Builders of conveyors and mixers need a worm gearbox with a motor flange. It takes a standard motor at right angles to the driven shaft, slides onto that shaft and bolts to the machine frame. The driven shaft lies level on conveyors and stands upright on mixers. The drive runs either way, for whole shifts at full power, in dusty halls at 0 to 40 °C. Oil must not drip onto the goods.

Most frames are flat plates that run on past the motor, so the motor has to stand clear of them. Other machines use a side face or feet. Fitters lift the gearbox by hand. It is a mid-priced product: cost matters, but so does a long life. About 10,000 are needed a year.

| Need | Target or limit |
|---|---|
| Motor | IEC 90 B5, 1.5 kW at 1,400 rpm, about 15 kg; spigot 130 x 3.5, four M10 on 165, flange 200; shaft 24 x 50, key 8 wide |
| Driven shaft | 25, key 8 wide, passing right through |
| Frame plate | Spigot 115 x 4, four M10 on 150 |
| Other mountings | Recess 75 with eight M8 on 90; feet with M8 on 102 x 76 |
| Output speed | 80 to 105 rpm |
| Output torque | At least 110 Nm, without a pause |
| Radial load at the output's end | 4 kN |
| Bearing life at full power | 10,000 hours |
| Size without motor | At most 215 along the motor shaft, 240 along the driven shaft, 280 high |
| Mass without motor and oil | At most 8.5 kg |

Sizes are in millimetres.

# The design

## What the motor and the conveyor ask

The motor gives 1,500 W / 146.6 rad/s = 10.2 Nm. A ratio of 15:1 gives 93 rpm, inside the range. I size the output for the motor's full rated torque, and for a radial load of 4.8 kN, a fifth above the brief.

A worm with two starts and a wheel of 30 teeth give the ratio. With module 3.25 and a worm pitch diameter of 27.5, the lead angle is atan(6.5 / 27.5) = 13.3°. At a friction coefficient of 0.05, efficiency is tan 13.3° / tan 16.16° = 0.816. The output is then 10.2 x 15 x 0.816 = 125 Nm, and about 280 W becomes heat.

The wheel's pitch radius is 48.75, so its teeth push the worm along its axis with 125 / 0.04875 = 2.56 kN. The wheel gets 10.2 / 0.01375 = 0.74 kN along its own axis. Both reverse with the motor.

## Where the worm and the frame go

| Choice | Alternative | Why it loses |
|---|---|---|
| Worm above the wheel | Worm below | The 200 motor flange would hang 162.5 below the output axis, 90 below the feet. Above, it clears their plane by 35 |
| Centre distance 62.5 | 50 | Estimated flank pressure is 346 MPa at 125 Nm. At 110 Nm and 50 it rises to about 454, over the bronze's 425 |
| Two starts, 30 teeth | One start, 15 teeth | Below about 17 teeth, a 20° flank is undercut |
| Output flange standing 116 from the mid-plane | Frame plate on the side face, at 53 | The motor flange reaches 100 and would run into the plate. At 116 it clears by 16 |
| Tapered roller bearings on the output | Ball bearings 40 x 68 x 15 | 4 kN at the shaft's end puts at least 5.2 kN on the nearer one. Rated at about 17 kN, it lasts some 6,000 hours |
| Aluminium castings | Grey iron | The castings are about 3 of an estimated 7 kg. In iron the total nears 12 kg |

With the worm on top, the oil has to stand high. The level hole lets it settle 49 above the output axis, where the worm's tips dip by about 3. That takes 0.44 litre.

## Holding a worm that pushes both ways

Two opposed tapered roller bearings carry the worm, each taking the thrust one way. The front one has a 40 bore because the motor's socket runs through it: the keyway's corners leave 4.2 of wall. A 35 bore would leave 1.7.

The front cup's shoulder has to lie on its motor side, so cup and worm cannot enter past it. The shoulder therefore sits in a separate motor flange. The rear cup, 47 outside, rests on a shim pack and a circlip. With the circlip's gap left out, its groove in the housing sees about 2,650 N / 172 mm² = 15 MPa.

In its worse direction the rear bearing carries an estimated 0.99 kN across and 2.65 kN along the shaft, which count as 0.4 x 0.99 + 1.4 x 2.65 = 4.11 kN. A make rated at 27 kN would last only 6,300 hours. The parts list therefore asks for at least 33 kN, which gives (33 / 4.11)^(10/3) x 10^6 / (1,400 x 60) = 12,300 hours.

The socket is blind, so no oil gets through it to the motor.

## Wheel and hollow output

The wheel is a bronze rim on an iron shaft, which keeps the bronze to the part that rubs. One tooth, 4.97 thick at the pitch line and 22 wide, would carry the whole 2.56 kN at 23 MPa.

The rim is pressed onto a 65 seat with 0.068 to 0.106 of interference. At 100 °C I estimate a grip of at least 3.1 kN. The torque asks 125 / 0.0325 = 3.85 kN there, so a key 8 x 7 x 18 takes the rest.

The output bearings' pressure centres lie about 30 from the mid-plane and the load acts at 60. The nearer bearing gets 4.8 x 90 / 60 = 7.2 kN, or an estimated 8.7 kN with the tooth forces. Rated at about 52 kN, it lasts (52 / 8.7)^(10/3) x 10^6 / (93.3 x 60) = 69,000 hours. Shims behind both cups centre the wheel and set its end play.

## Keeping oil in and letting heat out

Lip seals close the three shaft exits, and a rubber-coated cap closes the rear bore. Cover and motor flange seat metal to metal, so their O-rings don't alter the bearing settings. The cover's cord of 2 has 1.55 of room and the flange's cord of 1.5 has 1.15, so each is squeezed by about 23%.

Five fins on each side and four under the rear of the case add cooling surface.

## Materials and processes

| Piece | Material | Process | What it asks of the shape |
|---|---|---|---|
| Housing | Aluminium A380 | Die cast with three slides, machined, powder coated | Side walls of 4 to 5, draft, cored bosses, raised pads |
| Side cover | A380 | Die cast, turned, drilled, tapped, coated | Spigot and bearing seat about one axis |
| Motor flange | A380 | Die cast, turned, drilled, tapped, coated | Rim cored from behind |
| Output flange | A380 | Die cast, turned, drilled, coated | Gussets along the draw |
| Worm shaft | Nitriding steel 31CrMoV9 | Turned, threaded, slotted, nitrided; journals and socket ground, flanks polished | Run-out for thread and keyway |
| Output shaft | Ductile iron | Sand cast round a core, turned, broached, key seat milled, ground | Through keyway |
| Wheel rim | Bronze CuSn12 | Turned from spun-cast tube, broached, teeth hobbed with radial feed | Ring with a through keyway |

At 10,000 a year, dies pay off for the four aluminium pieces. So does a hob for the wheel: milling its teeth would take an estimated 134 minutes a rim, or some 22,000 machine hours a year. Bearings, seals, O-rings, shims, circlip, cap, key, fasteners and plugs are bought.

## Getting the worm past the wheel

1. Lay the key in the output shaft, then press on the rim and both cones. Lay a shim in the housing and slide this group in from the cover side. For an upright output, first pack the bearing on the housing side with grease.
2. Press the front cone onto the worm. Pass the worm over the wheel from the motor end, lower it into mesh and screw it half a turn home.
3. Fit the motor flange with its seal, O-ring and studs. The nuts go on from behind, which leaves the motor's recess clear.
4. Press on the rear cone with the worm's nose on an anvil. Fit cup, shim and circlip, and gauge the end play.
5. Fit the cover with its shim and O-ring, then the output seals and the end cap.
6. Fit the drain plug, test for leaks, fill with oil and close the level and filler holes. Screw on the output flange.

## Check against the brief

| Target | Verdict |
|---|---|
| Motor | Met: recess 130 x 4, holes on 165; socket 51.5 deep for the 50 shaft |
| Driven shaft | Met: bore 25 through 120, relieved in the middle |
| Frame plate | Met: recess 115 x 5, four holes of 11 on 150. A motor's terminal box can reach past 116, so it has to face away from the plate |
| Side face | Met: spigot 75 x 3, eight M8 on 90. But the plate must end before the motor flange, 90.5 from the output axis |
| Feet | Met, with holes of 9 on 102 x 76, once the output flange is off; it reaches 17.5 below them |
| 80 to 105 rpm | Met: 93 |
| 110 Nm without a pause | 125 Nm by calculation. Cooling is to be worked out for 280 W in a 40 °C hall, then tested; it relies on the motor's fan and the frame |
| 4 kN radial | Bearings met by calculation, at 4.8 kN; castings and screws to be load-tested |
| 10,000 hours | Output bearings met by calculation, at 69,000. Not shown for the rear worm bearing: in its worse direction it is estimated at 12,300 hours at a friction coefficient of 0.05, but at about 9,500 at 0.03 |
| 215 x 240 x 280 | Met: 192 x 216 x 252.5 |
| 8.5 kg | Estimated at 6.5 to 7.5; to be weighed |
| No drips, dust, 0 to 40 °C | To be tested |
| Mid price | Not costed |

Some weak spots stay open:

- **Rear bearing:** a larger one needs a larger bore and boss, and asking for 33 kN in this size leaves fewer suppliers to choose from. Its margin is only 6% in load, since (12,300 / 10,000)^0.3 = 1.06, and friction well below the assumed 0.05 would use that up, so the output torque at full power has to be measured before release. Above 133 Nm, the bearing, its bore and its boss have to grow. At 1.1 kW it is estimated to reach 34,600 hours. Its cone has no room for an ordinary puller, so changing it is workshop work.
- **Holding loads:** at 13.3° the worm doesn't lock itself. A sloping conveyor needs a brake motor.
- **Upright output:** the output flange has to go on the cover side, underneath. The breather and level plug change places, and the upper output bearing stands above the oil and relies on the grease packed into it in step 1.

design.py (build123d, millimetres) builds the pieces and their assembly, and ends with product, the parts list, where each made piece names the folder of its shop programs. Its other words: bodies: what moves as one, the first standing still; joins: how the copies of a body hold; joints: a tree, each at 0 in the pose drawn; flexible: thin and springy; couples: gears, screws, belts and cables; order: each copy with the way it comes from, and how far; show: about six seconds of the product at work; stands: false if it is held, hung or bolted down; mounted: what a wall, door or bench holds; part_of: the larger machine; yearly: how many are made in a year; spec: the ratings, loads, sizes and flows of such a product; lead: screwed in along its way; fills: oil, gas, sand, potting or vacuum in a vessel, not drawn; tolerances: datums, sizes and fits that matter, by piece. Part 1 of 2:

FILE: design.py
"""Right-angle worm gearbox, size 63, 15:1, with an IEC 90 B5 motor flange and a 180 output flange."""
from math import acos, atan2, cos, degrees, hypot, pi, radians, sin, sqrt, tan

from build123d import *


# Worm and wheel
CENTRES = 62.5
MODULE, STARTS, TEETH, PRESSURE_ANGLE, BACKLASH, CROWN = 3.25, 2, 30, 20, 0.14, 0.02  # right hand, straight flanks in the axial section
PITCH = pi * MODULE
LEAD, WHEEL_PITCH_R = STARTS * PITCH, TEETH * MODULE / 2
WORM_PITCH_R = CENTRES - WHEEL_PITCH_R
WORM_TIP_R, WORM_ROOT_R = WORM_PITCH_R + MODULE, WORM_PITCH_R - 1.2 * MODULE
HOB_R, ROOT_WIDTH = WORM_PITCH_R + 1.25 * MODULE, PITCH / 2 - 2.4 * MODULE * tan(radians(PRESSURE_ANGLE))

# Bought parts: bore, outside, width, and the width of a tapered roller bearing's cup
BEARING, REAR_BEARING = (40, 68, 19, 14.5), (25, 47, 15, 11.5)
CAGE_R, CAGE_ROOM, REAR_CAGE_R, REAR_CAGE_ROOM = 30, 4, 20, 3  # DIN 5418 room for the cage behind each cup
SEAL, INPUT_SEAL, SHIM, REAR_SHIM = (40, 62, 7), (40, 52, 5), (2 * CAGE_R, 68, 1.5), (2 * REAR_CAGE_R, 47, REAR_CAGE_ROOM)
CLIP, WASHER, NUT_WASHER = (42.5, 49.5, 1.75), (12.2, 17, 1.5), (6.4, 12, 1.6)
JOURNAL_R, REAR_JOURNAL_R = BEARING[0] / 2 + 0.009, REAR_BEARING[0] / 2 + 0.008  # m6
SEAT_R, REAR_SEAT_R, SEAL_R, INPUT_SEAL_R = (part[1] / 2 for part in (BEARING, REAR_BEARING, SEAL, INPUT_SEAL))  # H7 for bearings, H8 for seals

M6_CLEAR, M6_COUNTERBORE, M8_CLEAR = 6.6, 11, 9
SPIGOT_PLAY, COVER_PLAY = 0.02, 0.035  # a side: h8, and f7 under the O-ring

# Die castings
STOCK, PAD_STOCK, DRAFT, CORE_DRAFT, RIM_WEB = 0.5, 0.75, 2, 1, 6.5

# Housing: the origin is on the output axis, x to the rear, y up, z toward the output flange
HALF, TOP, WIDE, CORNER, LOW_CORNER = 72.5, 110, 47, 7.5, 5.5
RAIL, PAD_END, PAD_HIGH, RAIL_RELIEF, TOP_RELIEF = 7.5, 36, 1, 3, 2
GAP, WALL, TROUGH, EAVE = 23, 27, 28, 88
FOOT_HOLE, FOOT_AT, FOOT_ACROSS, UPPER_FOOT = 9, 51, 38, 88.5
FINS, FIN_PITCH, FIN, FIN_TOP, FIN_FOOT, FIN_LOW, FIN_HIGH = 5, 13, 4.5, 85, 34, 31.5, 34.5
SUMP_FINS, SUMP_FIN_PITCH = 4, 9
DRUM_R, DRUM_FACE, DRUM_RIB, CHAMBER_FLOOR, OPENING_R = 57.5, 32, 3, 27.5, 55
TUNNEL_R, CORES_MEET, END_STOCK = 29.5, 42, 0.25
TUNNEL_STEPS = [(36.5, 64.5, 1), (36.5, 55.5, 1), (33.5, 55, 1), (33.5, 44, 1), (WALL + 1, 43.5, 1)]
FRONT, REGISTER_R, REGISTER_FLOOR, NECK_R = 71, 37, 67.5, 41  # seat of the motor flange
STUD_ROWS, STUD_ACROSS, NUT_SEAT, SPOT_WIDE, SPOT_DEEP = (22, -18), 40.5, HALF - RAIL + 0.3, 12.5, 13
PLUG, PLUG_PITCH, PLUG_BOSS_R, PLUG_TAP, LEVEL_TAP, PLUG_RUN_OUT = 12, 1.5, 10.5, 15, 21, 4
DRAIN, FILLER = Plane((-58, -51, 14), x_dir=(0, -1, 0), z_dir=(-1, 0, 0)), Plane((-25, 98, 0), z_dir=(0, 1, 0))
LEVEL = Plane((36, 54, 36))  # oil runs out here once the worm and its bearings dip; it takes the breather when this side is up

# Side faces, from the mid-plane: 75 h8 spigot, 8 x M8 on 90
SIDE, SPIGOT_R, SPIGOT_END, BOSS_R, LOBE_R, LOBE_WIDE = 53, 37.5, 56, 46, 52.5, 50
SIDE_CIRCLE_R, SIDE_HOLES, SIDE_TAP, SIDE_DRILL = 45, 8, 15, 17.5
SHOULDER, CAST_SHOULDER = 46.5, 46  # behind the output bearings

# Side cover: x up, z from the mid-plane
JOINT, COVER_R, COVER_RIM, CROSS, CROSS_WIDE, CROSS_FACE = 39, 65, 43, 66, 64, 46
NOTCH_WIDE, NOTCH_BACK = 35, 42
COVER_END, CORD, GROOVE_R, GROOVE_AT, GROOVE_WIDE = 30, 2, 53.45, 33, 2.7
COVER_SCREW_R, COVER_SCREW_SEAT, COVER_TAP, COVER_DRILL = 64, 42, 10.5, 12

# Motor flange, IEC 90 B5 input: x up, z from the output axis toward the motor
MOTOR_FACE, MOTOR_R, MOTOR_THICK, MOTOR_RECESS_R, MOTOR_RECESS = 102, 100, 11.5, 65, 4
MOTOR_CIRCLE_R, MOTOR_HOLE = 82.5, 11.5
LIP_R, NECK_FLOOR, SEAL_FLOOR, WEB, EAR_R, NECK_TAP, NECK_DRILL = 20.5, 95, 96, 4.5, 5.5, 14, 19
NECK_CORD, NECK_GROOVE_R, NECK_GROOVE_WIDE, NECK_GROOVE_DEEP = 1.5, 39.5, 2, 1.15
STUD, STUD_IN = 26, 12
NECK_SHOULDER = REGISTER_FLOOR + BEARING[2]
SEAL_MOUTH = NECK_SHOULDER + CAGE_ROOM

# Output flange: 115 H8 recess, 4 x 11 on 150; z from the mid-plane
OUT_FACE, OUT_R, OUT_THICK, OUT_RECESS_R, OUT_RECESS = 116, 90, 11, 57.5, 5
OUT_CIRCLE_R, OUT_HOLE = 75, 11
BELL_R, BELL_WALL, BELL_FLOOR, GUSSETS, GUSSET, GUSSET_TOE_R, GUSSET_TIP = 55.5, 5, 60, 8, 3, 39.5, 107

# Worm shaft, keyed hub 24: z toward the motor
NOSE, SOCKET_R, SOCKET_FLOOR, KEY, KEY_DEEP = 101.5, 12, 50, 8, 3.3
COLLAR_R, COLLAR_END, BARREL_END, SHANK_R, SHANK_START, THREAD_END = 23.5, 62, 44, 9.75, 34, 23
CHIP_R, CHIP_WIDE, TAIL, CENTRE_HOLE = 16, 6, 57.5, 3.5
REAR_COLLAR_R, REAR_COLLAR_END, REAR_SHOULDER = 15.5, 39.5, 42
REAR_CUP = REAR_SHOULDER + REAR_BEARING[2]
CLIP_END, CLIP_GROOVE = REAR_CUP + REAR_SHIM[2] + CLIP[2], 1.85  # DIN 472

# Output shaft, keyed hub 25, and the bronze rim on it: z from the mid-plane
SHAFT_END, BORE_R = 60, 12.5
RELIEF_R, RELIEF_END, HUB_R, HUB_END = 14.5, 25, 24, SHOULDER - SHIM[2] - BEARING[2]
RIM_R, RIM_HALF, RIM_BEVEL, RIM_BORE_R, THROAT_R = 52.4, 11, 2, 32.5, WORM_PITCH_R - MODULE
DISC_R, STOP_R, STOP_END = RIM_BORE_R + 0.048, 36, 15  # the rim is pressed on to a stop, H6/u6, and keyed, not cast on
RIM_KEY, KEY_HIGH, KEY_FLOOR = 18, 7, RIM_BORE_R - 4  # DIN 6885 A 8 x 7 x 18

AXIS_HEIGHT = OUT_R


def slope(length, angle=CORE_DRAFT):
    return length * tan(radians(angle))


def polar(r, angle):
    return r * cos(radians(angle)), r * sin(radians(angle))


def hole_circle(r, count):
    """Evenly spaced places that straddle the centre lines."""
    return [polar(r, (k + 0.5) * 360 / count) for k in range(count)]


STUDS = [(up, side * STUD_ACROSS) for side in (1, -1) for up in STUD_ROWS]
WORM_PLANE = Plane((0, CENTRES, 0), x_dir=(0, 1, 0), z_dir=(-1, 0, 0))
FOOT_ROWS = {"base": (-FOOT_AT, FOOT_AT), "top": (-FOOT_AT, FOOT_AT), "front": (-FOOT_AT,), "rear": (-FOOT_AT, FOOT_AT, UPPER_FOOT)}


def section(corners, plane=Plane.XY):
    """A face through corners (u, v) or (u, v, radius)."""
    with BuildSketch(plane) as sketch:
        Polygon(*[c[:2] for c in corners], align=None)
        for u, v, radius in (c for c in corners if len(c) == 3):
            fillet(sketch.vertices().sort_by_distance((u, v, 0))[0], radius)
    return sketch.sketch.face()


def both_sides(corners):
    return corners + [(-u, *rest) for u, *rest in reversed(corners)]


def both_ends(corners):
    return corners + [(r, -z, *rest) for r, z, *rest in reversed(corners)]


def turned(corners, mode=Mode.ADD, on=Plane.XY, at=((0, 0),), arc=360):
    """Revolves corners (r, z) about the normal of a plane, at each of the places on it."""
    solid = Solid.revolve(section(corners, Plane.XZ), arc, Axis.Z)
    with Locations(on), Locations(*at):
        add(solid, mode=mode)


def cone(r, start, end, draft, mode=Mode.ADD, **where):
    """A round boss or core that narrows from its start to its end."""
    turned([(0, start), (r, start), (r - slope(abs(end - start), draft), end), (0, end)], mode, **where)


def drafted(face, high, angle, mode=Mode.ADD):
    """Extrudes a face along its normal with draft; a negative angle widens it."""
    plane = Plane(face)
    prism = Solid.extrude(face, plane.z_dir * high)
    add(prism.draft(prism.faces().filter_by(plane, reverse=True), plane, angle if high > 0 else -angle), mode=mode)


def tapped(plane, places, d, pitch, tap, drill, point=20):
    """Tapped holes into a face, with their core holes."""
    core = round(d - pitch, 1) / 2
    turned([(0, 0), (d / 2, 0), (d / 2, -tap), (core, -tap), (core, -drill), (0, -drill - slope(core, point))], Mode.SUBTRACT, plane, places)


def keyway(bore_r, start, end):
    with Locations((0, 0, start)):
        Box(bore_r + KEY_DEEP, KEY, end - start, align=(Align.MIN, Align.CENTER, Align.MIN), mode=Mode.SUBTRACT)


def cross(reach, hub_r, inset=0):
    """The outline of the cover and its seat; the upper arm always ends at the cover's edge."""
    with BuildSketch() as sketch:
        Circle(hub_r - inset)
        RectangleRounded(CROSS_WIDE - 2 * inset, 2 * (reach - inset), 1.5)
        with Locations(((CROSS - reach) / 2, 0)):
            RectangleRounded(CROSS + reach - 2 * inset, CROSS_WIDE - 2 * inset, 1.5)
    return sketch.sketch.face()


def lobes(grow):
    with BuildSketch() as sketch:
        Rectangle(3 * LOBE_R, LOBE_WIDE + 2 * grow)
        Rectangle(LOBE_WIDE + 2 * grow, 3 * LOBE_R)
        Circle(LOBE_R + grow, mode=Mode.INTERSECT)
        Circle(BOSS_R + grow)
    return sketch.sketch.face()


def side_boss(foot):
    """The four-lobed mounting face with its spigot, as cast."""
    high = SIDE + STOCK - foot
    drafted(Pos(0, 0, foot) * lobes(slope(high)), high, CORE_DRAFT)
    cone(SPIGOT_R + STOCK, SIDE, SPIGOT_END + STOCK, DRAFT)


def core_out(outline, inner_r, bosses, boss_r, start, end):
    """Pockets that leave even walls round a bore and a ring of bosses."""
    with BuildSketch(Plane.XY.offset(start)) as pockets:
        add(outline)
        Circle(inner_r, mode=Mode.SUBTRACT)
        with Locations(bosses):
            Circle(boss_r, mode=Mode.SUBTRACT)
        for boss in bosses[:len(bosses) // 2]:
            SlotCenterPoint((0, 0), boss, 2, mode=Mode.SUBTRACT)
    for face in pockets.sketch.faces().filter_by(lambda f: f.area > 40):
        extrude(Face(face.outer_wire().offset_2d(-1.1).offset_2d(1.1)), end - start, dir=(0, 0, 1), taper=DRAFT, mode=Mode.SUBTRACT)


def core_side_boss(inside):
    holes = hole_circle(SIDE_CIRCLE_R, SIDE_HOLES)
    cone(SEAT_R - 0.3, inside, CAST_SHOULDER, 1.5, Mode.SUBTRACT)
    cone(SEAL_R - 0.3, SPIGOT_END + STOCK, SHOULDER - 1, DRAFT, Mode.SUBTRACT)
    core_out(lobes(-3.5), SEAT_R + 3.3, holes, 7, inside, SIDE - 4)
    cone(3.2, SIDE + STOCK, SIDE - SIDE_DRILL + 0.5, DRAFT, Mode.SUBTRACT, at=holes)
    cone(3.5, inside, SIDE - SIDE_DRILL - 4, 5, Mode.SUBTRACT, at=holes)


def machine_side_boss(inside):
    """Side face, spigot, seats of seal and bearing with their lead-ins, and the ring of M8 holes."""
    spigot = SPIGOT_R - SPIGOT_PLAY
    turned([(0, inside - 1), (SEAT_R + slope(2.5, 30), inside - 1), (SEAT_R, inside + 1.5), (SEAT_R, SHOULDER), (SEAL_R, SHOULDER), (SEAL_R, SPIGOT_END - 0.5),
            (SEAL_R + 0.5, SPIGOT_END), (spigot, SPIGOT_END), (spigot, SIDE), (LOBE_R + 2, SIDE), (LOBE_R + 2, SHAFT_END), (0, SHAFT_END)], Mode.SUBTRACT)
    tapped(Plane.XY.offset(SIDE), hole_circle(SIDE_CIRCLE_R, SIDE_HOLES), 8, 1.25, SIDE_TAP, SIDE_DRILL)


def rail_gaps(reach=150):
    """The rooms between the two side frames: front, rear, and the trough on top."""
    near, far = GAP - slope(HALF), GAP + slope(reach - HALF)
    rear = extrude(section([(0, -near), (reach, -far), (reach, far), (0, near)], Plane.XZ.offset(-CENTRES)),
                   reach + CENTRES, dir=(0, -1, 0), mode=Mode.PRIVATE)
    trough = both_sides([(GAP - 1, CENTRES), (GAP, EAVE - 1), (TROUGH, TOP - 5), (TROUGH + slope(reach - TOP, 3), reach)])
    return rear.mirror(Plane.YZ), rear, extrude(section(trough, Plane.ZY), reach, both=True, mode=Mode.PRIVATE)


def cored_passages(reach=150):
    """The room round the worm, from the motor end and from the rear, the drain and the filler."""
    with BuildPart() as front:
        mouth, floor = REGISTER_R - STOCK, REGISTER_FLOOR + STOCK
        turned([(0, reach), (mouth + slope(reach - FRONT, 3), reach), (mouth - 0.1, floor), (31.7, floor), (31.4, 59, 2), (30, 57, 2),
                (29.7, 47, 2), (25.2, 47, 1.5), (23.6, -CORES_MEET), (0, -CORES_MEET)], on=WORM_PLANE)
        with BuildSketch(WORM_PLANE.offset(floor)) as gutter:  # oil runs back under the bearing
            Circle(mouth - 0.3)
            Rectangle(CENTRES, 2 * GAP, align=(Align.MAX, Align.CENTER), mode=Mode.INTERSECT)
        drafted(gutter.sketch.face(), -34, CORE_DRAFT)
    with BuildPart() as rear:
        cone(REAR_SEAT_R - 0.25 + slope(reach - HALF), -reach, -CORES_MEET, CORE_DRAFT, on=WORM_PLANE)
    with BuildPart() as drain:
        cone(5, 1, -52, 1.5, on=DRAIN)
    with BuildPart() as filler:
        cone(5, 1, -14, 3, on=FILLER)
    return front.part, rear.part, drain.part, filler.part


def side_frame():
    """One side of the housing as cast: rails, recessed wall, eave and fins."""
    pad, top, low, cut, low_cut = HALF + PAD_STOCK, TOP + PAD_STOCK, HALF - PAD_HIGH, CORNER + 1.3, LOW_CORNER + 1.3
    inner, thin, lid, step = HALF - RAIL, HALF - RAIL + RAIL_RELIEF, TOP - RAIL, PAD_END - 1.5
    lower = [(step, -low), (PAD_END + 1, -pad), (pad - low_cut, -pad), (pad, low_cut - pad), (pad, -PAD_END - 1)]
    upper = [(pad - cut, top), (PAD_END + 1, top), (step, TOP - PAD_HIGH)]
    with BuildPart() as pocket:
        half = [(step, -thin, 2.5), (step + 3, -inner, 1.5), (inner, -inner, 4), (inner, -step - 3, 1.5), (thin, -step, 2.5),
                (thin, step, 2.5), (inner, step + 1, 1), (inner, lid, 4), (step + 3, lid, 1.5), (step, lid + TOP_RELIEF, 2.5)]
        extrude(section(both_sides(half), Plane.XY.offset(-WIDE)), WIDE - WALL, taper=CORE_DRAFT)
        fillet(pocket.edges().group_by(Axis.Z)[-1], 1.5)
    with BuildPart() as fin:
        with BuildSketch(Plane.XY.offset(WALL - 1)):
            with Locations((0, FIN_FOOT)):
                RectangleRounded(FIN, FIN_TOP - FIN_FOOT, 1, align=(Align.CENTER, Align.MIN))
        extrude(amount=FIN_HIGH - WALL + 1, taper=DRAFT)
        split(bisect_by=Plane((0, FIN_TOP, FIN_LOW), z_dir=(0, 0.1, 1)), keep=Keep.BOTTOM)
    with BuildPart() as frame:
        drafted(section([*lower, (low, -step), (low, step), (pad, PAD_END + 1), (pad, top - cut), *both_sides(upper),
                         (-FRONT - PAD_STOCK, top - cut + HALF - FRONT), (-FRONT - PAD_STOCK, -step), *both_sides(lower)[len(lower):]],
                        Plane.XY.offset(GAP - 2)), WIDE - GAP + 2, CORE_DRAFT)
        add(pocket.part.mirror(Plane.XY), mode=Mode.SUBTRACT)
        for start, end, out in ((-inner - 1, inner + 1, 4), (-43, 43, 7), (59, inner + 1, 7)):  # the eave stands back at the bolts
            extrude(section([(EAVE, WALL), (TOP - 5, WALL + out), (TOP - 5, WALL - 1), (EAVE, WALL - 1)], Plane.YZ.offset(start)),
                    end - start, dir=(1, 0, 0))
        turned([(GAP, 45), (TUNNEL_R, 45), (TUNNEL_R, -59), (WALL - 0.5, -64), (GAP, -64)], on=WORM_PLANE.rotated((180, 0, 0)), arc=180)
        with GridLocations(FIN_PITCH, 0, FINS, 1):
            add(fin)
        with BuildSketch(Plane.XY.offset(FIN_HIGH)) as windows:  # under the top rail and in the lower corners
            with Locations((0, lid - 2.5)):
                RectangleRounded(14, 6.5, 2)
            for side in (-1, 1):
                add(section([(side * 62, -62, 3), (side * 62, -48, 3), (side * 48, -62, 3)]))
        for window in windows.sketch.faces():
            drafted(window, GAP - 3 - FIN_HIGH, DRAFT, Mode.SUBTRACT)
        add(rail_gaps(), mode=Mode.SUBTRACT)
    return frame.part


def housing_casting():
    frame = side_frame()
    with BuildPart() as sump_fins:
        with BuildSketch(Plane.XZ):
            with GridLocations(0, SUMP_FIN_PITCH, 1, SUMP_FINS):
                add(section(both_ends([(0, 2.4), (HALF, 2.4 - slope(HALF))])))
        extrude(amount=HALF)
        extrude(section([(0, -63), (40, -61, 20), (62, -40, 10), (62, -29, 2), (0, -26)]), GAP, both=True, mode=Mode.INTERSECT)
    with BuildPart() as casting:
        add([frame, frame.mirror(Plane.XY), sump_fins.part])
        # wheel drum, worm tunnel and plug bosses
        turned([(0, -WALL), (DRUM_R, -WALL), (DRUM_R, WALL - 1), (DRUM_R - 0.3, DRUM_FACE, 1.5), (0, DRUM_FACE)])
        reach = CROSS + 3
        with BuildSketch(Plane.XY.offset(WALL - 1)) as ties:  # two flat arms and two ribs tie the drum to the rails
            Rectangle(2 * reach, CROSS_WIDE)
            with GridLocations(CROSS_WIDE - DRUM_RIB, 0, 2, 1):
                Rectangle(DRUM_RIB, reach, align=(Align.CENTER, Align.MAX))
        drafted(ties.sketch.face(), DRUM_FACE - WALL + 1, DRAFT)
        side_boss(DRUM_FACE - 1)
        turned([(0, FRONT + END_STOCK), (NECK_R, FRONT + END_STOCK), (NECK_R + slope(7, DRAFT), HALF - RAIL), *TUNNEL_STEPS,
                (WALL + 1, -30), (WALL + 0.2, -HALF - END_STOCK), (0, -HALF - END_STOCK)], on=WORM_PLANE)
        with BuildSketch(WORM_PLANE.offset(HALF - RAIL)) as saddle:  # between neck and drum
            Circle(NECK_R + slope(7, DRAFT))
            Rectangle(CENTRES, 2 * GAP + 2, align=(Align.MAX, Align.CENTER), mode=Mode.INTERSECT)
        drafted(saddle.sketch.face(), -30, -DRAFT)
        extrude(section([(30, 44.2), (HALF + END_STOCK, 45), (HALF + END_STOCK, 50), (30, 50)]), GAP + 1, both=True)  # under the tunnel
        cone(PLUG_BOSS_R, 0, DRAIN.origin.X, -CORE_DRAFT, on=DRAIN)
        drafted(section(both_sides([(8.5, 0), (8.5, GAP + 0.2 - DRAIN.origin.Z)]), DRAIN), DRAIN.origin.X / 2 - 10, -CORE_DRAFT)  # web to the side wall
        for port in (FILLER, LEVEL):
            cone(PLUG_BOSS_R, STOCK, -12, -DRAFT, on=port)
        # seat of the side cover, and the notches in the rails beside it
        drafted(Plane.YX.offset(WALL - 1) * cross(reach, COVER_R + 0.5), JOINT - WALL, DRAFT)
        drafted(Plane.YX.offset(JOINT - 1) * cross(CROSS, COVER_R + 0.5, 0.8), 1 + STOCK, DRAFT)
        for x, mouth, floor, radius in ((HALF, 11, 9, 7), (-HALF, 18, 10, 3)):
            notch = both_sides([(floor, -JOINT - 0.7, radius), (mouth, -WIDE - 1)])
            extrude(section(notch, Plane.YZ.offset(x)), RAIL, both=True, mode=Mode.SUBTRACT)
        # cored rooms
        mouth = OPENING_R - STOCK
        turned([(0, -JOINT - 1), (mouth, -JOINT - 1), (mouth - slope(JOINT + CHAMBER_FLOOR), CHAMBER_FLOOR, 2), (0, CHAMBER_FLOOR)], Mode.SUBTRACT)
        core_side_boss(CHAMBER_FLOOR)
        screws = hole_circle(COVER_SCREW_R, SIDE_HOLES)
        core_out(cross(CROSS + 2, COVER_R + 0.5, 3.3).rotate(Axis.Z, 90), OPENING_R + 3, screws, 5, -JOINT - STOCK, -WALL - 0.5)
        corners = both_sides([(CROSS - 1.5, CROSS_WIDE / 2), (CROSS - 1.5, -CROSS_WIDE / 2), (CROSS_WIDE / 2, 1.5 - CROSS)])
        cone(3.2, -JOINT - 1, -WALL - 0.5, DRAFT, Mode.SUBTRACT, at=corners)  # open reliefs where the seat meets the rails
        cone(2.35, -JOINT - STOCK, COVER_DRILL - JOINT, DRAFT, Mode.SUBTRACT, at=screws)
        cone(5, 1, -17, DRAFT, Mode.SUBTRACT, on=LEVEL)
        add(cored_passages(), mode=Mode.SUBTRACT)
    return casting.part


def make_housing():
    casting = housing_casting()
    with BuildPart() as housing:
        add(casting)
        # mounting pads and the face for the motor flange
        extrude(section([(-HALF, -HALF), (HALF, -HALF), (HALF, TOP), (-FRONT, TOP), (-FRONT, -PAD_END), (-HALF, -PAD_END)]),
                SHAFT_END, both=True, mode=Mode.INTERSECT)
        machine_side_boss(CHAMBER_FLOOR)
        extrude(Plane.YX.offset(JOINT) * cross(CROSS, COVER_R), 1, mode=Mode.SUBTRACT)
        turned([(0, -JOINT), (OPENING_R + slope(1.5, 30), -JOINT), (OPENING_R, 1.5 - JOINT), (OPENING_R, 1 - COVER_END), (0, 1 - COVER_END)], Mode.SUBTRACT)
        tapped(Plane.YX.offset(JOINT), hole_circle(COVER_SCREW_R, SIDE_HOLES), 6, 1, COVER_TAP, COVER_DRILL, point=0)
        cone(REGISTER_R, REGISTER_FLOOR, HALF, 0, Mode.SUBTRACT, on=WORM_PLANE)
        turned([(0, 0), (REAR_SEAT_R, 0), (REAR_SEAT_R, 0.5 - HALF), (REAR_SEAT_R + 0.5, -HALF), (0, -HALF)], Mode.SUBTRACT, WORM_PLANE)
        cone(CLIP[1] / 2, -CLIP_END, CLIP_GROOVE - CLIP_END, 0, Mode.SUBTRACT, on=WORM_PLANE)
        for port in (FILLER, LEVEL):
            cone(PLUG_BOSS_R + 1, 0, 1, 0, Mode.SUBTRACT, on=port)
        for port, deep in ((DRAIN, PLUG_TAP), (FILLER, PLUG_TAP), (LEVEL, LEVEL_TAP)):
            tapped(port, [(0, 0)], PLUG, PLUG_PITCH, deep, deep + PLUG_RUN_OUT)
        # mounting holes, 102 x 76
        with Locations((0, 0, -FOOT_ACROSS), (0, 0, FOOT_ACROSS)):
            with Locations([(x, -HALF) for x in FOOT_ROWS["base"]] + [(x, TOP) for x in FOOT_ROWS["top"]]):
                Cylinder(FOOT_HOLE / 2, 2 * RAIL + 3, rotation=(90, 0, 0), mode=Mode.SUBTRACT)
            with Locations([(-HALF, y) for y in FOOT_ROWS["front"]] + [(HALF, y) for y in FOOT_ROWS["rear"]]):
                Cylinder(FOOT_HOLE / 2, 2 * RAIL + 3, rotation=(0, 90, 0), mode=Mode.SUBTRACT)
        # holes and flat seats for the studs and nuts of the motor flange
        with Locations([(-FRONT, CENTRES + y, z) for y, z in STUDS]):
            Cylinder(M6_CLEAR / 2, 2 * RAIL, rotation=(0, 90, 0), mode=Mode.SUBTRACT)
        with BuildSketch(Plane.XY.offset(WIDE), Plane.XY.offset(-WIDE)):
            with Locations([(3 - NUT_SEAT, CENTRES + y) for y in STUD_ROWS]):
                SlotCenterToCenter(SPOT_WIDE, 6, rotation=90)
        extrude(amount=SPOT_DEEP, both=True, mode=Mode.SUBTRACT)
    return housing.part


def side_cover_casting():
    back = JOINT - STOCK
    with BuildPart() as casting:
        turned([(0, COVER_END - STOCK), (OPENING_R + 0.4, COVER_END - STOCK), (OPENING_R + 0.7, back), (COVER_R, back), (COVER_R - 0.3, COVER_RIM, 1.5), (0, COVER_RIM)])
        extrude(Pos(0, 0, back) * cross(CROSS, LOBE_R), CROSS_FACE - back, taper=DRAFT)
        with BuildSketch(Plane.XY.offset(CROSS_FACE)):
            with Locations((LOBE_R - 2, 0)):
                RectangleRounded(20, NOTCH_WIDE, 1.5, align=(Align.MIN, Align.CENTER))
        extrude(amount=NOTCH_BACK - CROSS_FACE, taper=3, mode=Mode.SUBTRACT)
        # rounded ridge in the notch
        turned([(5, LOBE_R - 3), (9, LOBE_R - 3), (9, 59), (5, 59.5)], on=Plane((0, 0, CROSS_FACE - 9.2), x_dir=(0, *polar(1, 30)), z_dir=(1, 0, 0)), arc=120)
        side_boss(NOTCH_BACK)
        core_out(Face(Wire.make_circle(OPENING_R - 4)), SEAT_R + 3.1, hole_circle(SIDE_CIRCLE_R, SIDE_HOLES), 6.8, COVER_END - STOCK, CROSS_FACE - 4)
        core_side_boss(COVER_END - STOCK)
    return casting.part


def make_side_cover():
    casting, spigot = side_cover_casting(), OPENING_R - COVER_PLAY
    with BuildPart() as cover:
        add(casting)
        turned([(0, COVER_END), (spigot - 0.5, COVER_END), (spigot, COVER_END + 0.5), (spigot, GROOVE_AT), (GROOVE_R, GROOVE_AT), (GROOVE_R, GROOVE_AT + GROOVE_WIDE),
                (spigot, GROOVE_AT + GROOVE_WIDE), (spigot, JOINT), (2 * CROSS, JOINT), (2 * CROSS, 0), (0, 0)], Mode.SUBTRACT)
        machine_side_boss(COVER_END)
        with Locations([(x, y, CROSS_FACE) for x, y in hole_circle(COVER_SCREW_R, SIDE_HOLES)]):
            CounterBoreHole(M6_CLEAR / 2, M6_COUNTERBORE / 2, CROSS_FACE - COVER_SCREW_SEAT)
    return cover.part


def core_rim(inner_r, outer_r, back, floor):
    """A groove with eight ribs in the back of a flange."""
    with BuildPart() as pockets:
        turned([(inner_r, back), (outer_r, back), (outer_r - 0.5, floor, 1.5), (inner_r + 0.5, floor, 1.5)])
        rib = section(both_sides([(1.4, back - 1), (2, floor + 1)]), Plane.YZ)
        for k in range(8):
            extrude(rib.rotate(Axis.Z, 45 * k), outer_r + 1, mode=Mode.SUBTRACT)
    add(pockets.part, mode=Mode.SUBTRACT)


def bolt_bosses(circle_r, hole, back, face):
    cone(hole / 2 + 3.5, back, face - 2, -3, at=hole_circle(circle_r, 4))
    cone(hole / 2 - 0.3, back, face, 2.5, Mode.SUBTRACT, at=hole_circle(circle_r, 4))


def motor_flange_casting():
    face, back, floor, foot = MOTOR_FACE + STOCK, MOTOR_FACE - MOTOR_THICK, MOTOR_FACE - MOTOR_RECESS + STOCK, FRONT - STOCK
    web = floor - WEB
    with BuildPart() as casting:
        turned([(SEAT_R - 0.3, REGISTER_FLOOR), (REGISTER_R + 0.4, REGISTER_FLOOR), (REGISTER_R + 0.6, foot), (NECK_R, foot), (NECK_R + 0.4, web, 1),
                (MOTOR_RECESS_R - 5, web), (MOTOR_RECESS_R - 2, back), (MOTOR_R + 0.3, back), (MOTOR_R + 0.7, face), (MOTOR_RECESS_R - 0.3, face),
                (MOTOR_RECESS_R - 0.7, floor, 0.8), (LIP_R - 0.7, floor), (LIP_R - 0.4, SEAL_FLOOR - STOCK), (INPUT_SEAL_R - 0.7, SEAL_FLOOR - STOCK, 0.8),
                (INPUT_SEAL_R - 0.3, SEAL_MOUTH), (INPUT_SEAL_R + 3, SEAL_MOUTH), (INPUT_SEAL_R + 3.4, NECK_FLOOR, 1), (SEAT_R - 0.9, NECK_FLOOR, 1)])
        with BuildSketch(Plane.XY.offset(NECK_FLOOR + 1)):  # ribs that back the bearing
            with PolarLocations(SEAT_R - 2, 12, 15):
                Rectangle(8, 4)
        extrude(amount=NECK_SHOULDER - STOCK - NECK_FLOOR - 1, taper=DRAFT)
        cone(CAGE_R + 0.4, NECK_SHOULDER - 1, SEAL_MOUTH, 3, Mode.SUBTRACT)
        core_rim(MOTOR_RECESS_R + 4, MOTOR_R - 4, back, face - RIM_WEB)
        bolt_bosses(MOTOR_CIRCLE_R, MOTOR_HOLE, back, face)
        for x, y in STUDS:
            ear = Plane((x, y, 0), x_dir=(x, y, 0))
            drafted(section(both_ends([(-8, EAR_R), (EAR_R, EAR_R, EAR_R - 0.5)]), ear.offset(foot)), web + 1 - foot, -1.2)
            cone(2.4, foot, web - 1, 1.5, Mode.SUBTRACT, on=ear)
        cone(2.5, REGISTER_FLOOR, NECK_FLOOR + STOCK, 1.5, Mode.SUBTRACT, at=[polar(SEAT_R - 0.8, 60 * k) for k in range(6)])  # oil ways past the bearing
    return casting.part


def make_motor_flange():
    casting, spigot, end, floor = motor_flange_casting(), REGISTER_R - SPIGOT_PLAY, REGISTER_FLOOR + STOCK, MOTOR_FACE - MOTOR_RECESS
    with BuildPart() as flange:
        add(casting)
        turned([(SEAT_R + 0.5, end), (spigot - 0.5, end), (spigot, end + 0.5), (spigot, FRONT), (MOTOR_R, FRONT), (MOTOR_R, MOTOR_FACE - 0.5),
                (MOTOR_R - 0.5, MOTOR_FACE), (MOTOR_RECESS_R, MOTOR_FACE), (MOTOR_RECESS_R, floor), (LIP_R, floor), (LIP_R, SEAL_FLOOR), (INPUT_SEAL_R, SEAL_FLOOR),
                (INPUT_SEAL_R, SEAL_MOUTH + 1), (INPUT_SEAL_R + 2.5, NECK_SHOULDER), (SEAT_R, NECK_SHOULDER), (SEAT_R, end + 0.5)], Mode.INTERSECT)
        with Locations(hole_circle(MOTOR_CIRCLE_R, 4)):
            Hole(MOTOR_HOLE / 2)
        tapped(Plane((0, 0, FRONT), x_dir=(1, 0, 0), z_dir=(0, 0, -1)), STUDS, 6, 1, NECK_TAP, NECK_DRILL)
        with BuildSketch(Plane.XY.offset(FRONT)):  # O-ring groove
            Circle(NECK_GROOVE_R)
            Circle(NECK_GROOVE_R - NECK_GROOVE_WIDE, mode=Mode.SUBTRACT)
        extrude(amount=NECK_GROOVE_DEEP, mode=Mode.SUBTRACT)
    return flange.part


def output_flange_casting():
    face, back, floor, foot = OUT_FACE + STOCK, OUT_FACE - OUT_THICK, OUT_FACE - OUT_RECESS + STOCK, SIDE - STOCK
    outside = BELL_R + BELL_WALL
    with BuildPart() as gusset:
        with BuildSketch(Plane.XY.offset(BELL_FLOOR - 1)):
            with Locations((GUSSET_TOE_R, 0)):
                Rectangle(BELL_R + 2 - GUSSET_TOE_R, GUSSET + 1.5, align=(Align.MIN, Align.CENTER))
        extrude(amount=GUSSET_TIP - BELL_FLOOR + 1, taper=1.3)
        split(bisect_by=Plane((BELL_R, 0, GUSSET_TIP), z_dir=(GUSSET_TIP - BELL_FLOOR - 2, 0, GUSSET_TOE_R - BELL_R)))
    with BuildPart() as casting:
        turned([(SPIGOT_R - 0.7, foot), (outside - 1.2, foot, 5), (outside, back, 2), (OUT_R + 0.3, back), (OUT_R + 0.7, face), (OUT_RECESS_R - 0.3, face),
                (OUT_RECESS_R - 0.7, floor, 0.8), (BELL_R, floor), (BELL_R - 1.2, BELL_FLOOR, 2.5), (SPIGOT_R - 0.3, BELL_FLOOR)])
        with PolarLocations(0, GUSSETS):
            add(gusset)
        core_rim(outside + 2.5, OUT_R - 3.5, back, face - RIM_WEB)
        bolt_bosses(OUT_CIRCLE_R, OUT_HOLE, back, face)
    return casting.part


def make_output_flange():
    casting, floor = output_flange_casting(), OUT_FACE - OUT_RECESS
    with BuildPart() as flange:
        add(casting)
        turned([(SPIGOT_R + 0.5, SIDE), (OUT_R, SIDE), (OUT_R, OUT_FACE - 0.5), (OUT_R - 0.5, OUT_FACE), (OUT_RECESS_R, OUT_FACE),
                (OUT_RECESS_R, floor), (SPIGOT_R, floor), (SPIGOT_R, SIDE + 0.5)], Mode.INTERSECT)
        with Locations(hole_circle(OUT_CIRCLE_R, 4)):
            Hole(OUT_HOLE / 2)
        with Locations(hole_circle(SIDE_CIRCLE_R, SIDE_HOLES)):
            Hole(M8_CLEAR / 2)
    return flange.part


def make_worm_shaft():
    run_in = WORM_TIP_R - SHANK_R
    flank = slope(run_in, PRESSURE_ANGLE)
    with BuildPart() as groove:  # one turn of one start
        sweep(section(both_ends([(WORM_ROOT_R + run_in, ROOT_WIDTH / 2 + flank), (WORM_ROOT_R, ROOT_WIDTH / 2)]), Plane.XZ),
              Edge.make_helix(LEAD, LEAD, WORM_PITCH_R), is_frenet=True)
    with BuildPart() as worm:
        turned([(0, CENTRE_HOLE - TAIL), (slope(CENTRE_HOLE, 30), -TAIL), (REAR_JOURNAL_R - 0.5, -TAIL), (REAR_JOURNAL_R, 0.5 - TAIL),
                (REAR_JOURNAL_R, -REAR_SHOULDER), (REAR_COLLAR_R, -REAR_SHOULDER), (REAR_COLLAR_R, -REAR_COLLAR_END), (SHANK_R, -SHANK_START),
                (SHANK_R, -THREAD_END), (WORM_TIP_R, run_in - THREAD_END), (WORM_TIP_R, THREAD_END - run_in), (SHANK_R, THREAD_END),
                (SHANK_R, SHANK_START), (JOURNAL_R, BARREL_END), (JOURNAL_R, COLLAR_END - 3.5), (COLLAR_R, COLLAR_END), (COLLAR_R, REGISTER_FLOOR),
                (JOURNAL_R, REGISTER_FLOOR), (JOURNAL_R, NOSE - 1), (JOURNAL_R - 0.5, NOSE), (SOCKET_R + 0.5, NOSE), (SOCKET_R, NOSE - 0.5),
                (SOCKET_R, SOCKET_FLOOR + CHIP_WIDE), (CHIP_R, SOCKET_FLOOR + CHIP_WIDE), (CHIP_R, SOCKET_FLOOR), (0, SOCKET_FLOOR)])
        keyway(SOCKET_R, SOCKET_FLOOR, NOSE)
        for start in range(STARTS):
            for turn in (-1.5, -0.5, 0.5):
                add(Pos(0, 0, turn * LEAD) * Rot(0, 0, start * 360 / STARTS) * groove.part, mode=Mode.SUBTRACT)
    return worm.part


def make_output_shaft():
    with BuildPart() as shaft:
        turned(both_ends([(HUB_R + 3, RIM_HALF), (HUB_R, RIM_HALF + 3), (HUB_R, HUB_END), (JOURNAL_R, HUB_END), (JOURNAL_R, SHAFT_END - 1), (JOURNAL_R - 0.5, SHAFT_END),
                          (BORE_R + 0.5, SHAFT_END), (BORE_R, SHAFT_END - 0.5)]))
        turned([(HUB_R, -RIM_HALF), (DISC_R - 0.5, -RIM_HALF), (DISC_R, 1 - RIM_HALF), (DISC_R, RIM_HALF), (STOP_R, RIM_HALF), (STOP_R, STOP_END),
                (HUB_R + 3, STOP_END), (HUB_R, STOP_END + 3)])
        turned(both_ends([(RELIEF_R, RELIEF_END - 3), (BORE_R, RELIEF_END), (0, RELIEF_END)]), Mode.SUBTRACT)
        keyway(BORE_R, -SHAFT_END, SHAFT_END)
        with BuildSketch(Plane.YZ.offset(KEY_FLOOR)):
            SlotOverall(RIM_KEY, KEY, rotation=90)
        extrude(amount=KEY_HIGH, mode=Mode.SUBTRACT)
    return shaft.part


def tooth_gap(z):
    """The gap that the worm's thread sweeps out at z from the wheel's mid-plane, as the two turn together."""
    root = CENTRES - sqrt(HOB_R ** 2 - z ** 2)
    half = PITCH / 4 + BACKLASH / 2 + CROWN * (z / RIM_HALF) ** 2

    def reach(r, turn, side):
        x, y = polar(r, turn)
        middle = LEAD * atan2(z, CENTRES - x) / (2 * pi)
        flank = half - slope(hypot(z, CENTRES - x) - WORM_PITCH_R, PRESSURE_ANGLE)
        return side * turn + degrees((side * (middle - y) + flank) / WHEEL_PITCH_R)

    def edge(r, side):
        return polar(r, side * max(reach(r, degrees(acos(root / r)) * k / 100, side) for k in range(-100, 101)))

    steps = range(7)
    left, right = ([edge(root + (RIM_R + 0.3 - root) * (k / steps[-1]) ** 2, side) for k in steps] for side in (1, -1))
    with BuildSketch(Plane.XY.offset(z)) as sketch:
        with BuildLine():
            for flank in (left, right):
                add(Edge.make_spline([Vector(point) for point in flank], parameters=list(steps)))
            Line(left[0], right[0])
            Line(left[-1], right[-1])
        make_face()
    return sketch.sketch.face()


def make_wheel_rim():
    sections = [tooth_gap(k * (RIM_HALF + 0.2) / 4) for k in range(-4, 5)]
    with BuildPart() as gap:
        loft(sections)
    with BuildPart() as rim:
        turned(both_ends([(RIM_R, RIM_HALF - RIM_BEVEL), (RIM_R - RIM_BEVEL, RIM_HALF), (RIM_BORE_R + 1, RIM_HALF), (RIM_BORE_R, RIM_HALF - 1)]))
        Torus(CENTRES, THROAT_R, mode=Mode.SUBTRACT)
        keyway(RIM_BORE_R, -RIM_HALF, RIM_HALF)
        with PolarLocations(0, TEETH, 180 / TEETH):
            add(gap, mode=Mode.SUBTRACT)
    return rim.part


def make_ring(bore, outside, width):
    with BuildPart() as ring:
        turned([(bore / 2, 0), (outside / 2, 0), (outside / 2, width), (bore / 2, width)])
    return ring.part


def make_key():
    with BuildPart() as key:
        with BuildSketch(Plane.YZ):
            SlotOverall(RIM_KEY, KEY, rotation=90)
        extrude(amount=KEY_HIGH)
    return key.part


def make_circlip(bore, outside, thick):
    with BuildPart() as clip:
        with BuildSketch():
            Circle(outside / 2)
            with Locations((0.9, 0)):
                Circle(bore / 2, mode=Mode.SUBTRACT)
            Rectangle(outside, 14, align=(Align.MIN, Align.CENTER), mode=Mode.SUBTRACT)
            with Locations([polar(bore / 2 - 0.5, side * 25) for side in (-1, 1)]):
                Circle(3.2)
                Circle(1.25, mode=Mode.SUBTRACT)
        extrude(amount=thick)
    return clip.part


def make_tapered_bearing(bore, outside, width, cup_width):
    """Cone and cup, with the cone's back face at z = 0; rollers and cage are drawn as part of the cone."""
    mouth, large = width - cup_width, outside / 2 - 2
    with BuildPart() as inner:
        turned([(bore / 2, 0), (bore / 2 + 6, 0), (bore / 2 + 6, mouth), (large - 0.01, mouth), (large - 0.01 - slope(cup_width - 1, 15), width - 1),
                (bore / 2 + 3, width - 1), (bore / 2 + 3, width), (bore / 2, width)])
    with BuildPart() as cup:
        turned([(large, mouth), (outside / 2, mouth), (outside / 2, width), (large - slope(cup_width, 15), width)])
    return inner.part, cup.part


def make_seal(shaft, seat, width):
    bore, outside = shaft / 2, seat / 2
    with BuildPart() as seal:  # open toward the oil at z = 0; drawn as fitted, without its garter spring
        turned([(outside, 0), (outside, width), (bore + 0.3, width), (bore + 0.8, 3.5), (bore, 2.2), (bore, 1.6), (bore + 1, 0.5),
                (bore + 3, 0.5), (bore + 3, width - 2), (outside - 2, width - 2), (outside - 2, 0)])
    return seal.part


def make_end_cap():
    with BuildPart() as cap:
        turned([(0, 0), (REAR_SEAT_R, 0), (REAR_SEAT_R, 7), (REAR_SEAT_R - 2, 7), (REAR_SEAT_R - 2, 2), (0, 2)])
    return cap.part


def make_o_ring(r, cord):
    with BuildPart() as ring:
        Torus(r, cord / 2)
    return ring.part


def hexagon(flats, z, high, mode=Mode.ADD):
    with BuildSketch(Plane.XY.offset(z)) as sketch:
        RegularPolygon(flats / 2, 6, major_radius=False)
    extrude(sketch.sketch, high, mode=mode)


def make_socket_screw(d, length, head, high, key):
    with BuildPart() as screw:
        cone(d / 2, 0, -length, 0)
        if high:
            turned([(0, 0), (head / 2, 0), (head / 2, high, 0.6), (0, high)])
        hexagon(key, high, -0.75 * key, Mode.SUBTRACT)
    return screw.part


def make_nut():
    with BuildPart() as nut:
        hexagon(10, 0, 5.2)
        Hole(3)
    return nut.part


def make_breather_plug():
    with BuildPart() as plug:
        cone(PLUG / 2, 0, -12, 0)
        hexagon(17, 0, 5)
    return plug.part


def flange_side(z=0, x=0, y=0):
    return Plane((0, 0, AXIS_HEIGHT), x_dir=(0, 0, 1), z_dir=(0, -1, 0)).location * Location((x, y, z))


def cover_side(z=0, x=0, y=0):
    return Plane((0, 0, AXIS_HEIGHT), x_dir=(0, 0, 1), z_dir=(0, 1, 0)).location * Location((x, y, z))


def motor_end(z=0, x=0, y=0):
    return Plane((0, 0, AXIS_HEIGHT + CENTRES), x_dir=(0, 0, 1), z_dir=(-1, 0, 0)).location * Location((x, y, z))

if __name__ == "__main__":
    case = Location((0, 0, AXIS_HEIGHT), (90, 0, 0))
    inner, outer = make_tapered_bearing(*BEARING)
    rear_inner, rear_outer = make_tapered_bearing(*REAR_BEARING)
    seal, shim, stud, washer, nut = make_seal(*SEAL), make_ring(*SHIM), make_ring(0, 6, -STUD), make_ring(*NUT_WASHER), make_nut()
    cover_screw, flange_screw = make_socket_screw(6, 12, 10, 4, 4), make_socket_screw(8, 20, 13, 5, 5)
    assembly = Compound(children=[
        case * make_housing(),  # Housing-1
        cover_side() * make_side_cover(),  # Side cover-1
        motor_end() * make_motor_flange(),  # Motor flange-1
        flange_side() * make_output_flange(),  # Output flange-1
        motor_end() * make_worm_shaft(),  # Worm shaft-1
        cover_side() * make_output_shaft(),  # Output shaft-1
        cover_side() * make_wheel_rim(),  # Wheel rim-1
        cover_side(0, KEY_FLOOR) * make_key(),  # Rim key-1
        *[side(HUB_END) * inner for side in (flange_side, cover_side)],  # Bearing inner ring
        *[side(HUB_END) * outer for side in (flange_side, cover_side)],  # Bearing outer ring
        motor_end(REGISTER_FLOOR) * inner,  # Front bearing inner ring-1
        motor_end(REGISTER_FLOOR) * outer,  # Front bearing outer ring-1
        motor_end(-REAR_SHOULDER) * Rot(180, 0, 0) * rear_inner,  # Rear bearing inner ring-1
        motor_end(-REAR_SHOULDER) * Rot(180, 0, 0) * rear_outer,  # Rear bearing outer ring-1
        *[place * seal for place in (flange_side(SPIGOT_END - SEAL[2]), cover_side(SPIGOT_END - SEAL[2]))],  # Output seal
        motor_end(SEAL_FLOOR - INPUT_SEAL[2]) * make_seal(*INPUT_SEAL),  # Input seal-1
        *[side(SHOULDER - SHIM[2]) * shim for side in (flange_side, cover_side)],  # Shim
        motor_end(CLIP[2] - CLIP_END) * make_ring(*REAR_SHIM),  # Rear shim-1
        motor_end(-CLIP_END) * make_circlip(*CLIP),  # Rear circlip-1
        motor_end(0.5 - HALF) * make_end_cap(),  # End cap-1
        cover_side(GROOVE_AT + GROOVE_WIDE / 2) * make_o_ring(GROOVE_R + CORD / 2, CORD),  # O-ring-1
        motor_end(FRONT + NECK_GROOVE_DEEP / 2) * make_o_ring(NECK_GROOVE_R - NECK_CORD / 2, NECK_CORD),  # Flange O-ring-1
        *[cover_side(COVER_SCREW_SEAT, x, y) * cover_screw for x, y in hole_circle(COVER_SCREW_R, SIDE_HOLES)],  # Cover screw
        *[flange_side(BELL_FLOOR, x, y) * flange_screw for x, y in hole_circle(SIDE_CIRCLE_R, SIDE_HOLES)],  # Output flange screw
        *[motor_end(FRONT + STUD_IN, x, y) * stud for x, y in STUDS],  # Stud
        *[motor_end(NUT_SEAT - NUT_WASHER[2], x, y) * washer for x, y in STUDS],  # Washer
        *[motor_end(NUT_SEAT - NUT_WASHER[2], x, y) * Rot(180, 0, 0) * nut for x, y in STUDS],  # Nut
        case * LEVEL.offset(-2).location * make_socket_screw(PLUG, 10, 0, 0, 6),  # Level plug-1
        case * DRAIN.offset(-2).location * make_socket_screw(PLUG, 10, 0, 0, 6),  # Drain plug-1
        case * FILLER.location * make_ring(*WASHER),  # Sealing washer-1
        case * FILLER.offset(WASHER[2]).location * make_breather_plug(),  # Breather plug-1
    ])


def copies(name, count):
    return [f"{name}-{k + 1}" for k in range(count)]


def thread(d, pitch, length):
    return [{"male": True, "d": d, "pitch": pitch, "from": [0, 0, 0], "to": [0, 0, -length]}]


def tapered(size, grams):
    return {"bought": f"tapered roller bearing {size}", "material": "bearing steel 100Cr6", "finish": "steel", "grams": grams}


GREY = "#5c5e5e paint"
MOTOR, REAR, COVER, FLANGE, ABOVE = [-1, 0, 0], [1, 0, 0], [0, 1, 0], [0, -1, 0], [0, 0, 1]
WORM_AT, WHEEL_AT = [0, 0, AXIS_HEIGHT + CENTRES], [0, 0, AXIS_HEIGHT]
U6_FIT_65, M6_FIT_40, M6_FIT_25 = [-0.009, 0.01], [-0.009, 0.007], [-0.008, 0.005]  # ISO 286 limits, from the sizes as drawn

product = {
    "name": "Worm gearbox with motor flange",
    "yearly": 10000,
    "pieces": {
        "Housing": {"folder": "housing", "material": "aluminium A380", "finish": GREY},
        "Side cover": {"folder": "side_cover", "material": "aluminium A380", "finish": GREY},
        "Motor flange": {"folder": "motor_flange", "material": "aluminium A380", "finish": GREY},
        "Output flange": {"folder": "output_flange", "material": "aluminium A380", "finish": GREY},
        "Worm shaft": {"folder": "worm_shaft", "material": "nitriding steel 31CrMoV9", "finish": "steel"},
        "Output shaft": {"folder": "output_shaft", "material": "ductile iron", "finish": "cast iron"},
        "Wheel rim": {"folder": "wheel_rim", "material": "bronze CuSn12", "finish": "bronze"},
        "Bearing inner ring": tapered("32008 X, 40 x 68 x 19", 185),
        "Bearing outer ring": tapered("32008 X, 40 x 68 x 19", 90),
        "Front bearing inner ring": tapered("32008 X, 40 x 68 x 19", 185),
        "Front bearing outer ring": tapered("32008 X, 40 x 68 x 19", 90),
        "Rear bearing inner ring": tapered("32005 X, 25 x 47 x 15, dynamic load rating at least 33 kN", 75),
        "Rear bearing outer ring": tapered("32005 X, 25 x 47 x 15, dynamic load rating at least 33 kN", 40),
        "Input seal": {"bought": "radial shaft seal 40 x 52 x 5", "material": "rubber FKM", "finish": "dark grey rubber", "grams": 12},
        "Output seal": {"bought": "radial shaft seal DIN 3760 40 x 62 x 7", "material": "rubber NBR", "finish": "dark grey rubber", "grams": 20},
        "Rim key": {"bought": "parallel key DIN 6885 A 8 x 7 x 18", "material": "steel C45", "finish": "steel", "grams": 7},
        "Shim": {"bought": "shim ring 60 x 68 x 1.5", "material": "steel DC01", "finish": "steel", "grams": 9},  # packs chosen to centre the wheel and set its end play
        "Rear shim": {"bought": "shim ring 40 x 47 x 3", "material": "steel DC01", "finish": "steel", "grams": 11},  # a pack chosen to set the worm's end play
        "Rear circlip": {"bought": "circlip DIN 472 47 x 1.75", "material": "spring steel", "finish": "blackened steel", "grams": 6, "flexible": True},
        "End cap": {"bought": "rubber-coated sealing cap 47 x 7", "material": "rubber NBR", "finish": "dark grey rubber", "grams": 15},
        "O-ring": {"bought": "ORING 107x2", "material": "rubber NBR"},
        "Flange O-ring": {"bought": "ORING 76x1.5", "material": "rubber NBR"},
        "Cover screw": {"bought": "low-head socket screw DIN 7984 M6x12, grey zinc flake, with locking patch", "material": "bolt steel 23MnB4", "finish": GREY, "grams": 4, "threads": thread(6, 1, 12)},
        "Output flange screw": {"bought": "low-head socket screw DIN 7984 M8x20, grey zinc flake, with locking patch", "material": "bolt steel 23MnB4", "finish": GREY, "grams": 11, "threads": thread(8, 1.25, 20)},
        "Stud": {"bought": "ROD M6x26"},  # studs and nuts go in with thread-locking compound
        "Washer": {"bought": "ISO7089 M6"},
        "Nut": {"bought": "ISO4032 M6"},
        "Drain plug": {"bought": "taper screw plug DIN 906 M12x1.5", "material": "free-cutting steel 11SMnPb30", "finish": "zinc steel", "grams": 6, "threads": thread(PLUG, PLUG_PITCH, 10)},  # it seals by its taper and sealant; drawn parallel
        "Level plug": {"bought": "oil level plug, taper, DIN 906 M12x1.5", "material": "free-cutting steel 11SMnPb30", "finish": "zinc steel", "grams": 6, "threads": thread(PLUG, PLUG_PITCH, 10)},
        "Sealing washer": {"bought": "sealing washer DIN 7603 12 x 17 x 1.5", "material": "copper", "finish": "copper", "grams": 1.5},
        "Breather plug": {"bought": "filler plug with breather valve M12x1.5", "material": "free-cutting steel 11SMnPb30", "finish": "zinc steel", "grams": 17, "threads": thread(PLUG, PLUG_PITCH, 12)},
    },
    "bodies": {
        "case": ["Housing-1"],
        "worm": ["Worm shaft-1", "Front bearing inner ring-1", "Rear bearing inner ring-1"],
        "wheel": ["Output shaft-1", "Wheel rim-1", "Rim key-1", "Bearing inner ring-1", "Bearing inner ring-2"],
    },
    "joins": [
        ["Wheel rim-1", "Output shaft-1", "press"],
        ["Bearing inner ring-1", "Output shaft-1", "press"], ["Bearing inner ring-2", "Output shaft-1", "press"],
        ["Front bearing inner ring-1", "Worm shaft-1", "press"], ["Rear bearing inner ring-1", "Worm shaft-1", "press"],
        ["Output seal-1", "Housing-1", "press"], ["Output seal-2", "Side cover-1", "press"], ["Input seal-1", "Motor flange-1", "press"],
        ["End cap-1", "Housing-1", "press"],  # seals and cap are sold about 0.3 over their seats, and drawn at size
    ],
    "joints": [
        {"name": "input", "type": "hinge", "on": "case", "moves": "worm", "at": WORM_AT, "axis": MOTOR},
        {"name": "output", "type": "hinge", "on": "case", "moves": "wheel", "at": WHEEL_AT, "axis": COVER},
    ],
    "couples": [{"follows": "output", "drive": "input", "ratio": STARTS / TEETH, "between": ["Wheel rim-1", "Worm shaft-1"]}],
    "order": [
        {"put": ["Housing-1"]},
        {"put": ["Shim-1"], "from": COVER, "travel": 100},
        {"group": "wheel", "steps": [
            {"put": ["Output shaft-1"]},
            {"put": ["Rim key-1"], "from": ABOVE, "travel": 15},
            {"put": ["Wheel rim-1"], "from": FLANGE, "travel": 75},
            {"put": ["Bearing inner ring-1", "Bearing outer ring-1"], "from": FLANGE, "travel": 35},
            {"put": ["Bearing inner ring-2", "Bearing outer ring-2"], "from": COVER, "travel": 35}]},
        {"put": ["@wheel"], "from": COVER, "travel": 115},
        {"group": "worm", "steps": [
            {"put": ["Worm shaft-1"]},
            {"put": ["Front bearing inner ring-1", "Front bearing outer ring-1"], "from": MOTOR, "travel": 40}]},
        {"put": ["@worm"], "path": [[-PITCH, 0, 0], [0, 0, 6.8], [-130, 0, 0]], "lead": LEAD, "at": WORM_AT},  # over the wheel, down into mesh, and half a turn home
        {"group": "motor flange", "steps": [
            {"put": ["Motor flange-1"]},
            {"put": ["Input seal-1"], "from": REAR, "travel": 35},
            {"put": copies("Stud", 4), "from": REAR, "travel": 20},
            {"put": ["Flange O-ring-1"], "from": REAR, "travel": 20}]},
        {"put": ["@motor flange"], "from": MOTOR, "travel": 40},  # each lip seal goes on over a fitting sleeve
        {"put": ["Washer-1", "Washer-2"], "path": [[9, 0, 0], [0, 20, 0]]},
        {"put": ["Washer-3", "Washer-4"], "path": [[9, 0, 0], [0, -25, 0]]},
        {"put": ["Nut-1", "Nut-2"], "path": [[7, 0, 0], [0, 20, 0]]},
        {"put": ["Nut-3", "Nut-4"], "path": [[7, 0, 0], [0, -25, 0]]},
        {"put": ["Rear bearing inner ring-1", "Rear bearing outer ring-1"], "from": REAR, "travel": 35},  # pressed on with the worm's nose on an anvil
        {"put": ["Rear shim-1"], "from": REAR, "travel": 20},
        {"put": ["Rear circlip-1"], "from": REAR, "travel": 20},
        {"group": "cover", "steps": [
            {"put": ["Side cover-1"]},
            {"put": ["O-ring-1"], "from": FLANGE, "travel": 10},
            {"put": ["Shim-2"], "from": FLANGE, "travel": 25}]},
        {"put": ["@cover"], "from": COVER, "travel": 80},
        {"put": copies("Cover screw", SIDE_HOLES), "from": COVER, "travel": 40},
        {"put": ["Output seal-1"], "from": FLANGE, "travel": 20},
        {"put": ["Output seal-2"], "from": COVER, "travel": 20},
        {"put": ["End cap-1"], "from": REAR, "travel": 15},
        {"put": ["Drain plug-1"], "from": MOTOR, "travel": 55},
        {"put": ["Level plug-1"], "from": FLANGE, "travel": 30},
        {"put": ["Sealing washer-1"], "from": ABOVE, "travel": 20},
        {"put": ["Breather plug-1"], "from": ABOVE, "travel": 30},
        {"put": ["Output flange-1"], "from": FLANGE, "travel": 50},
        {"put": copies("Output flange screw", SIDE_HOLES), "from": FLANGE, "travel": 80},
    ],
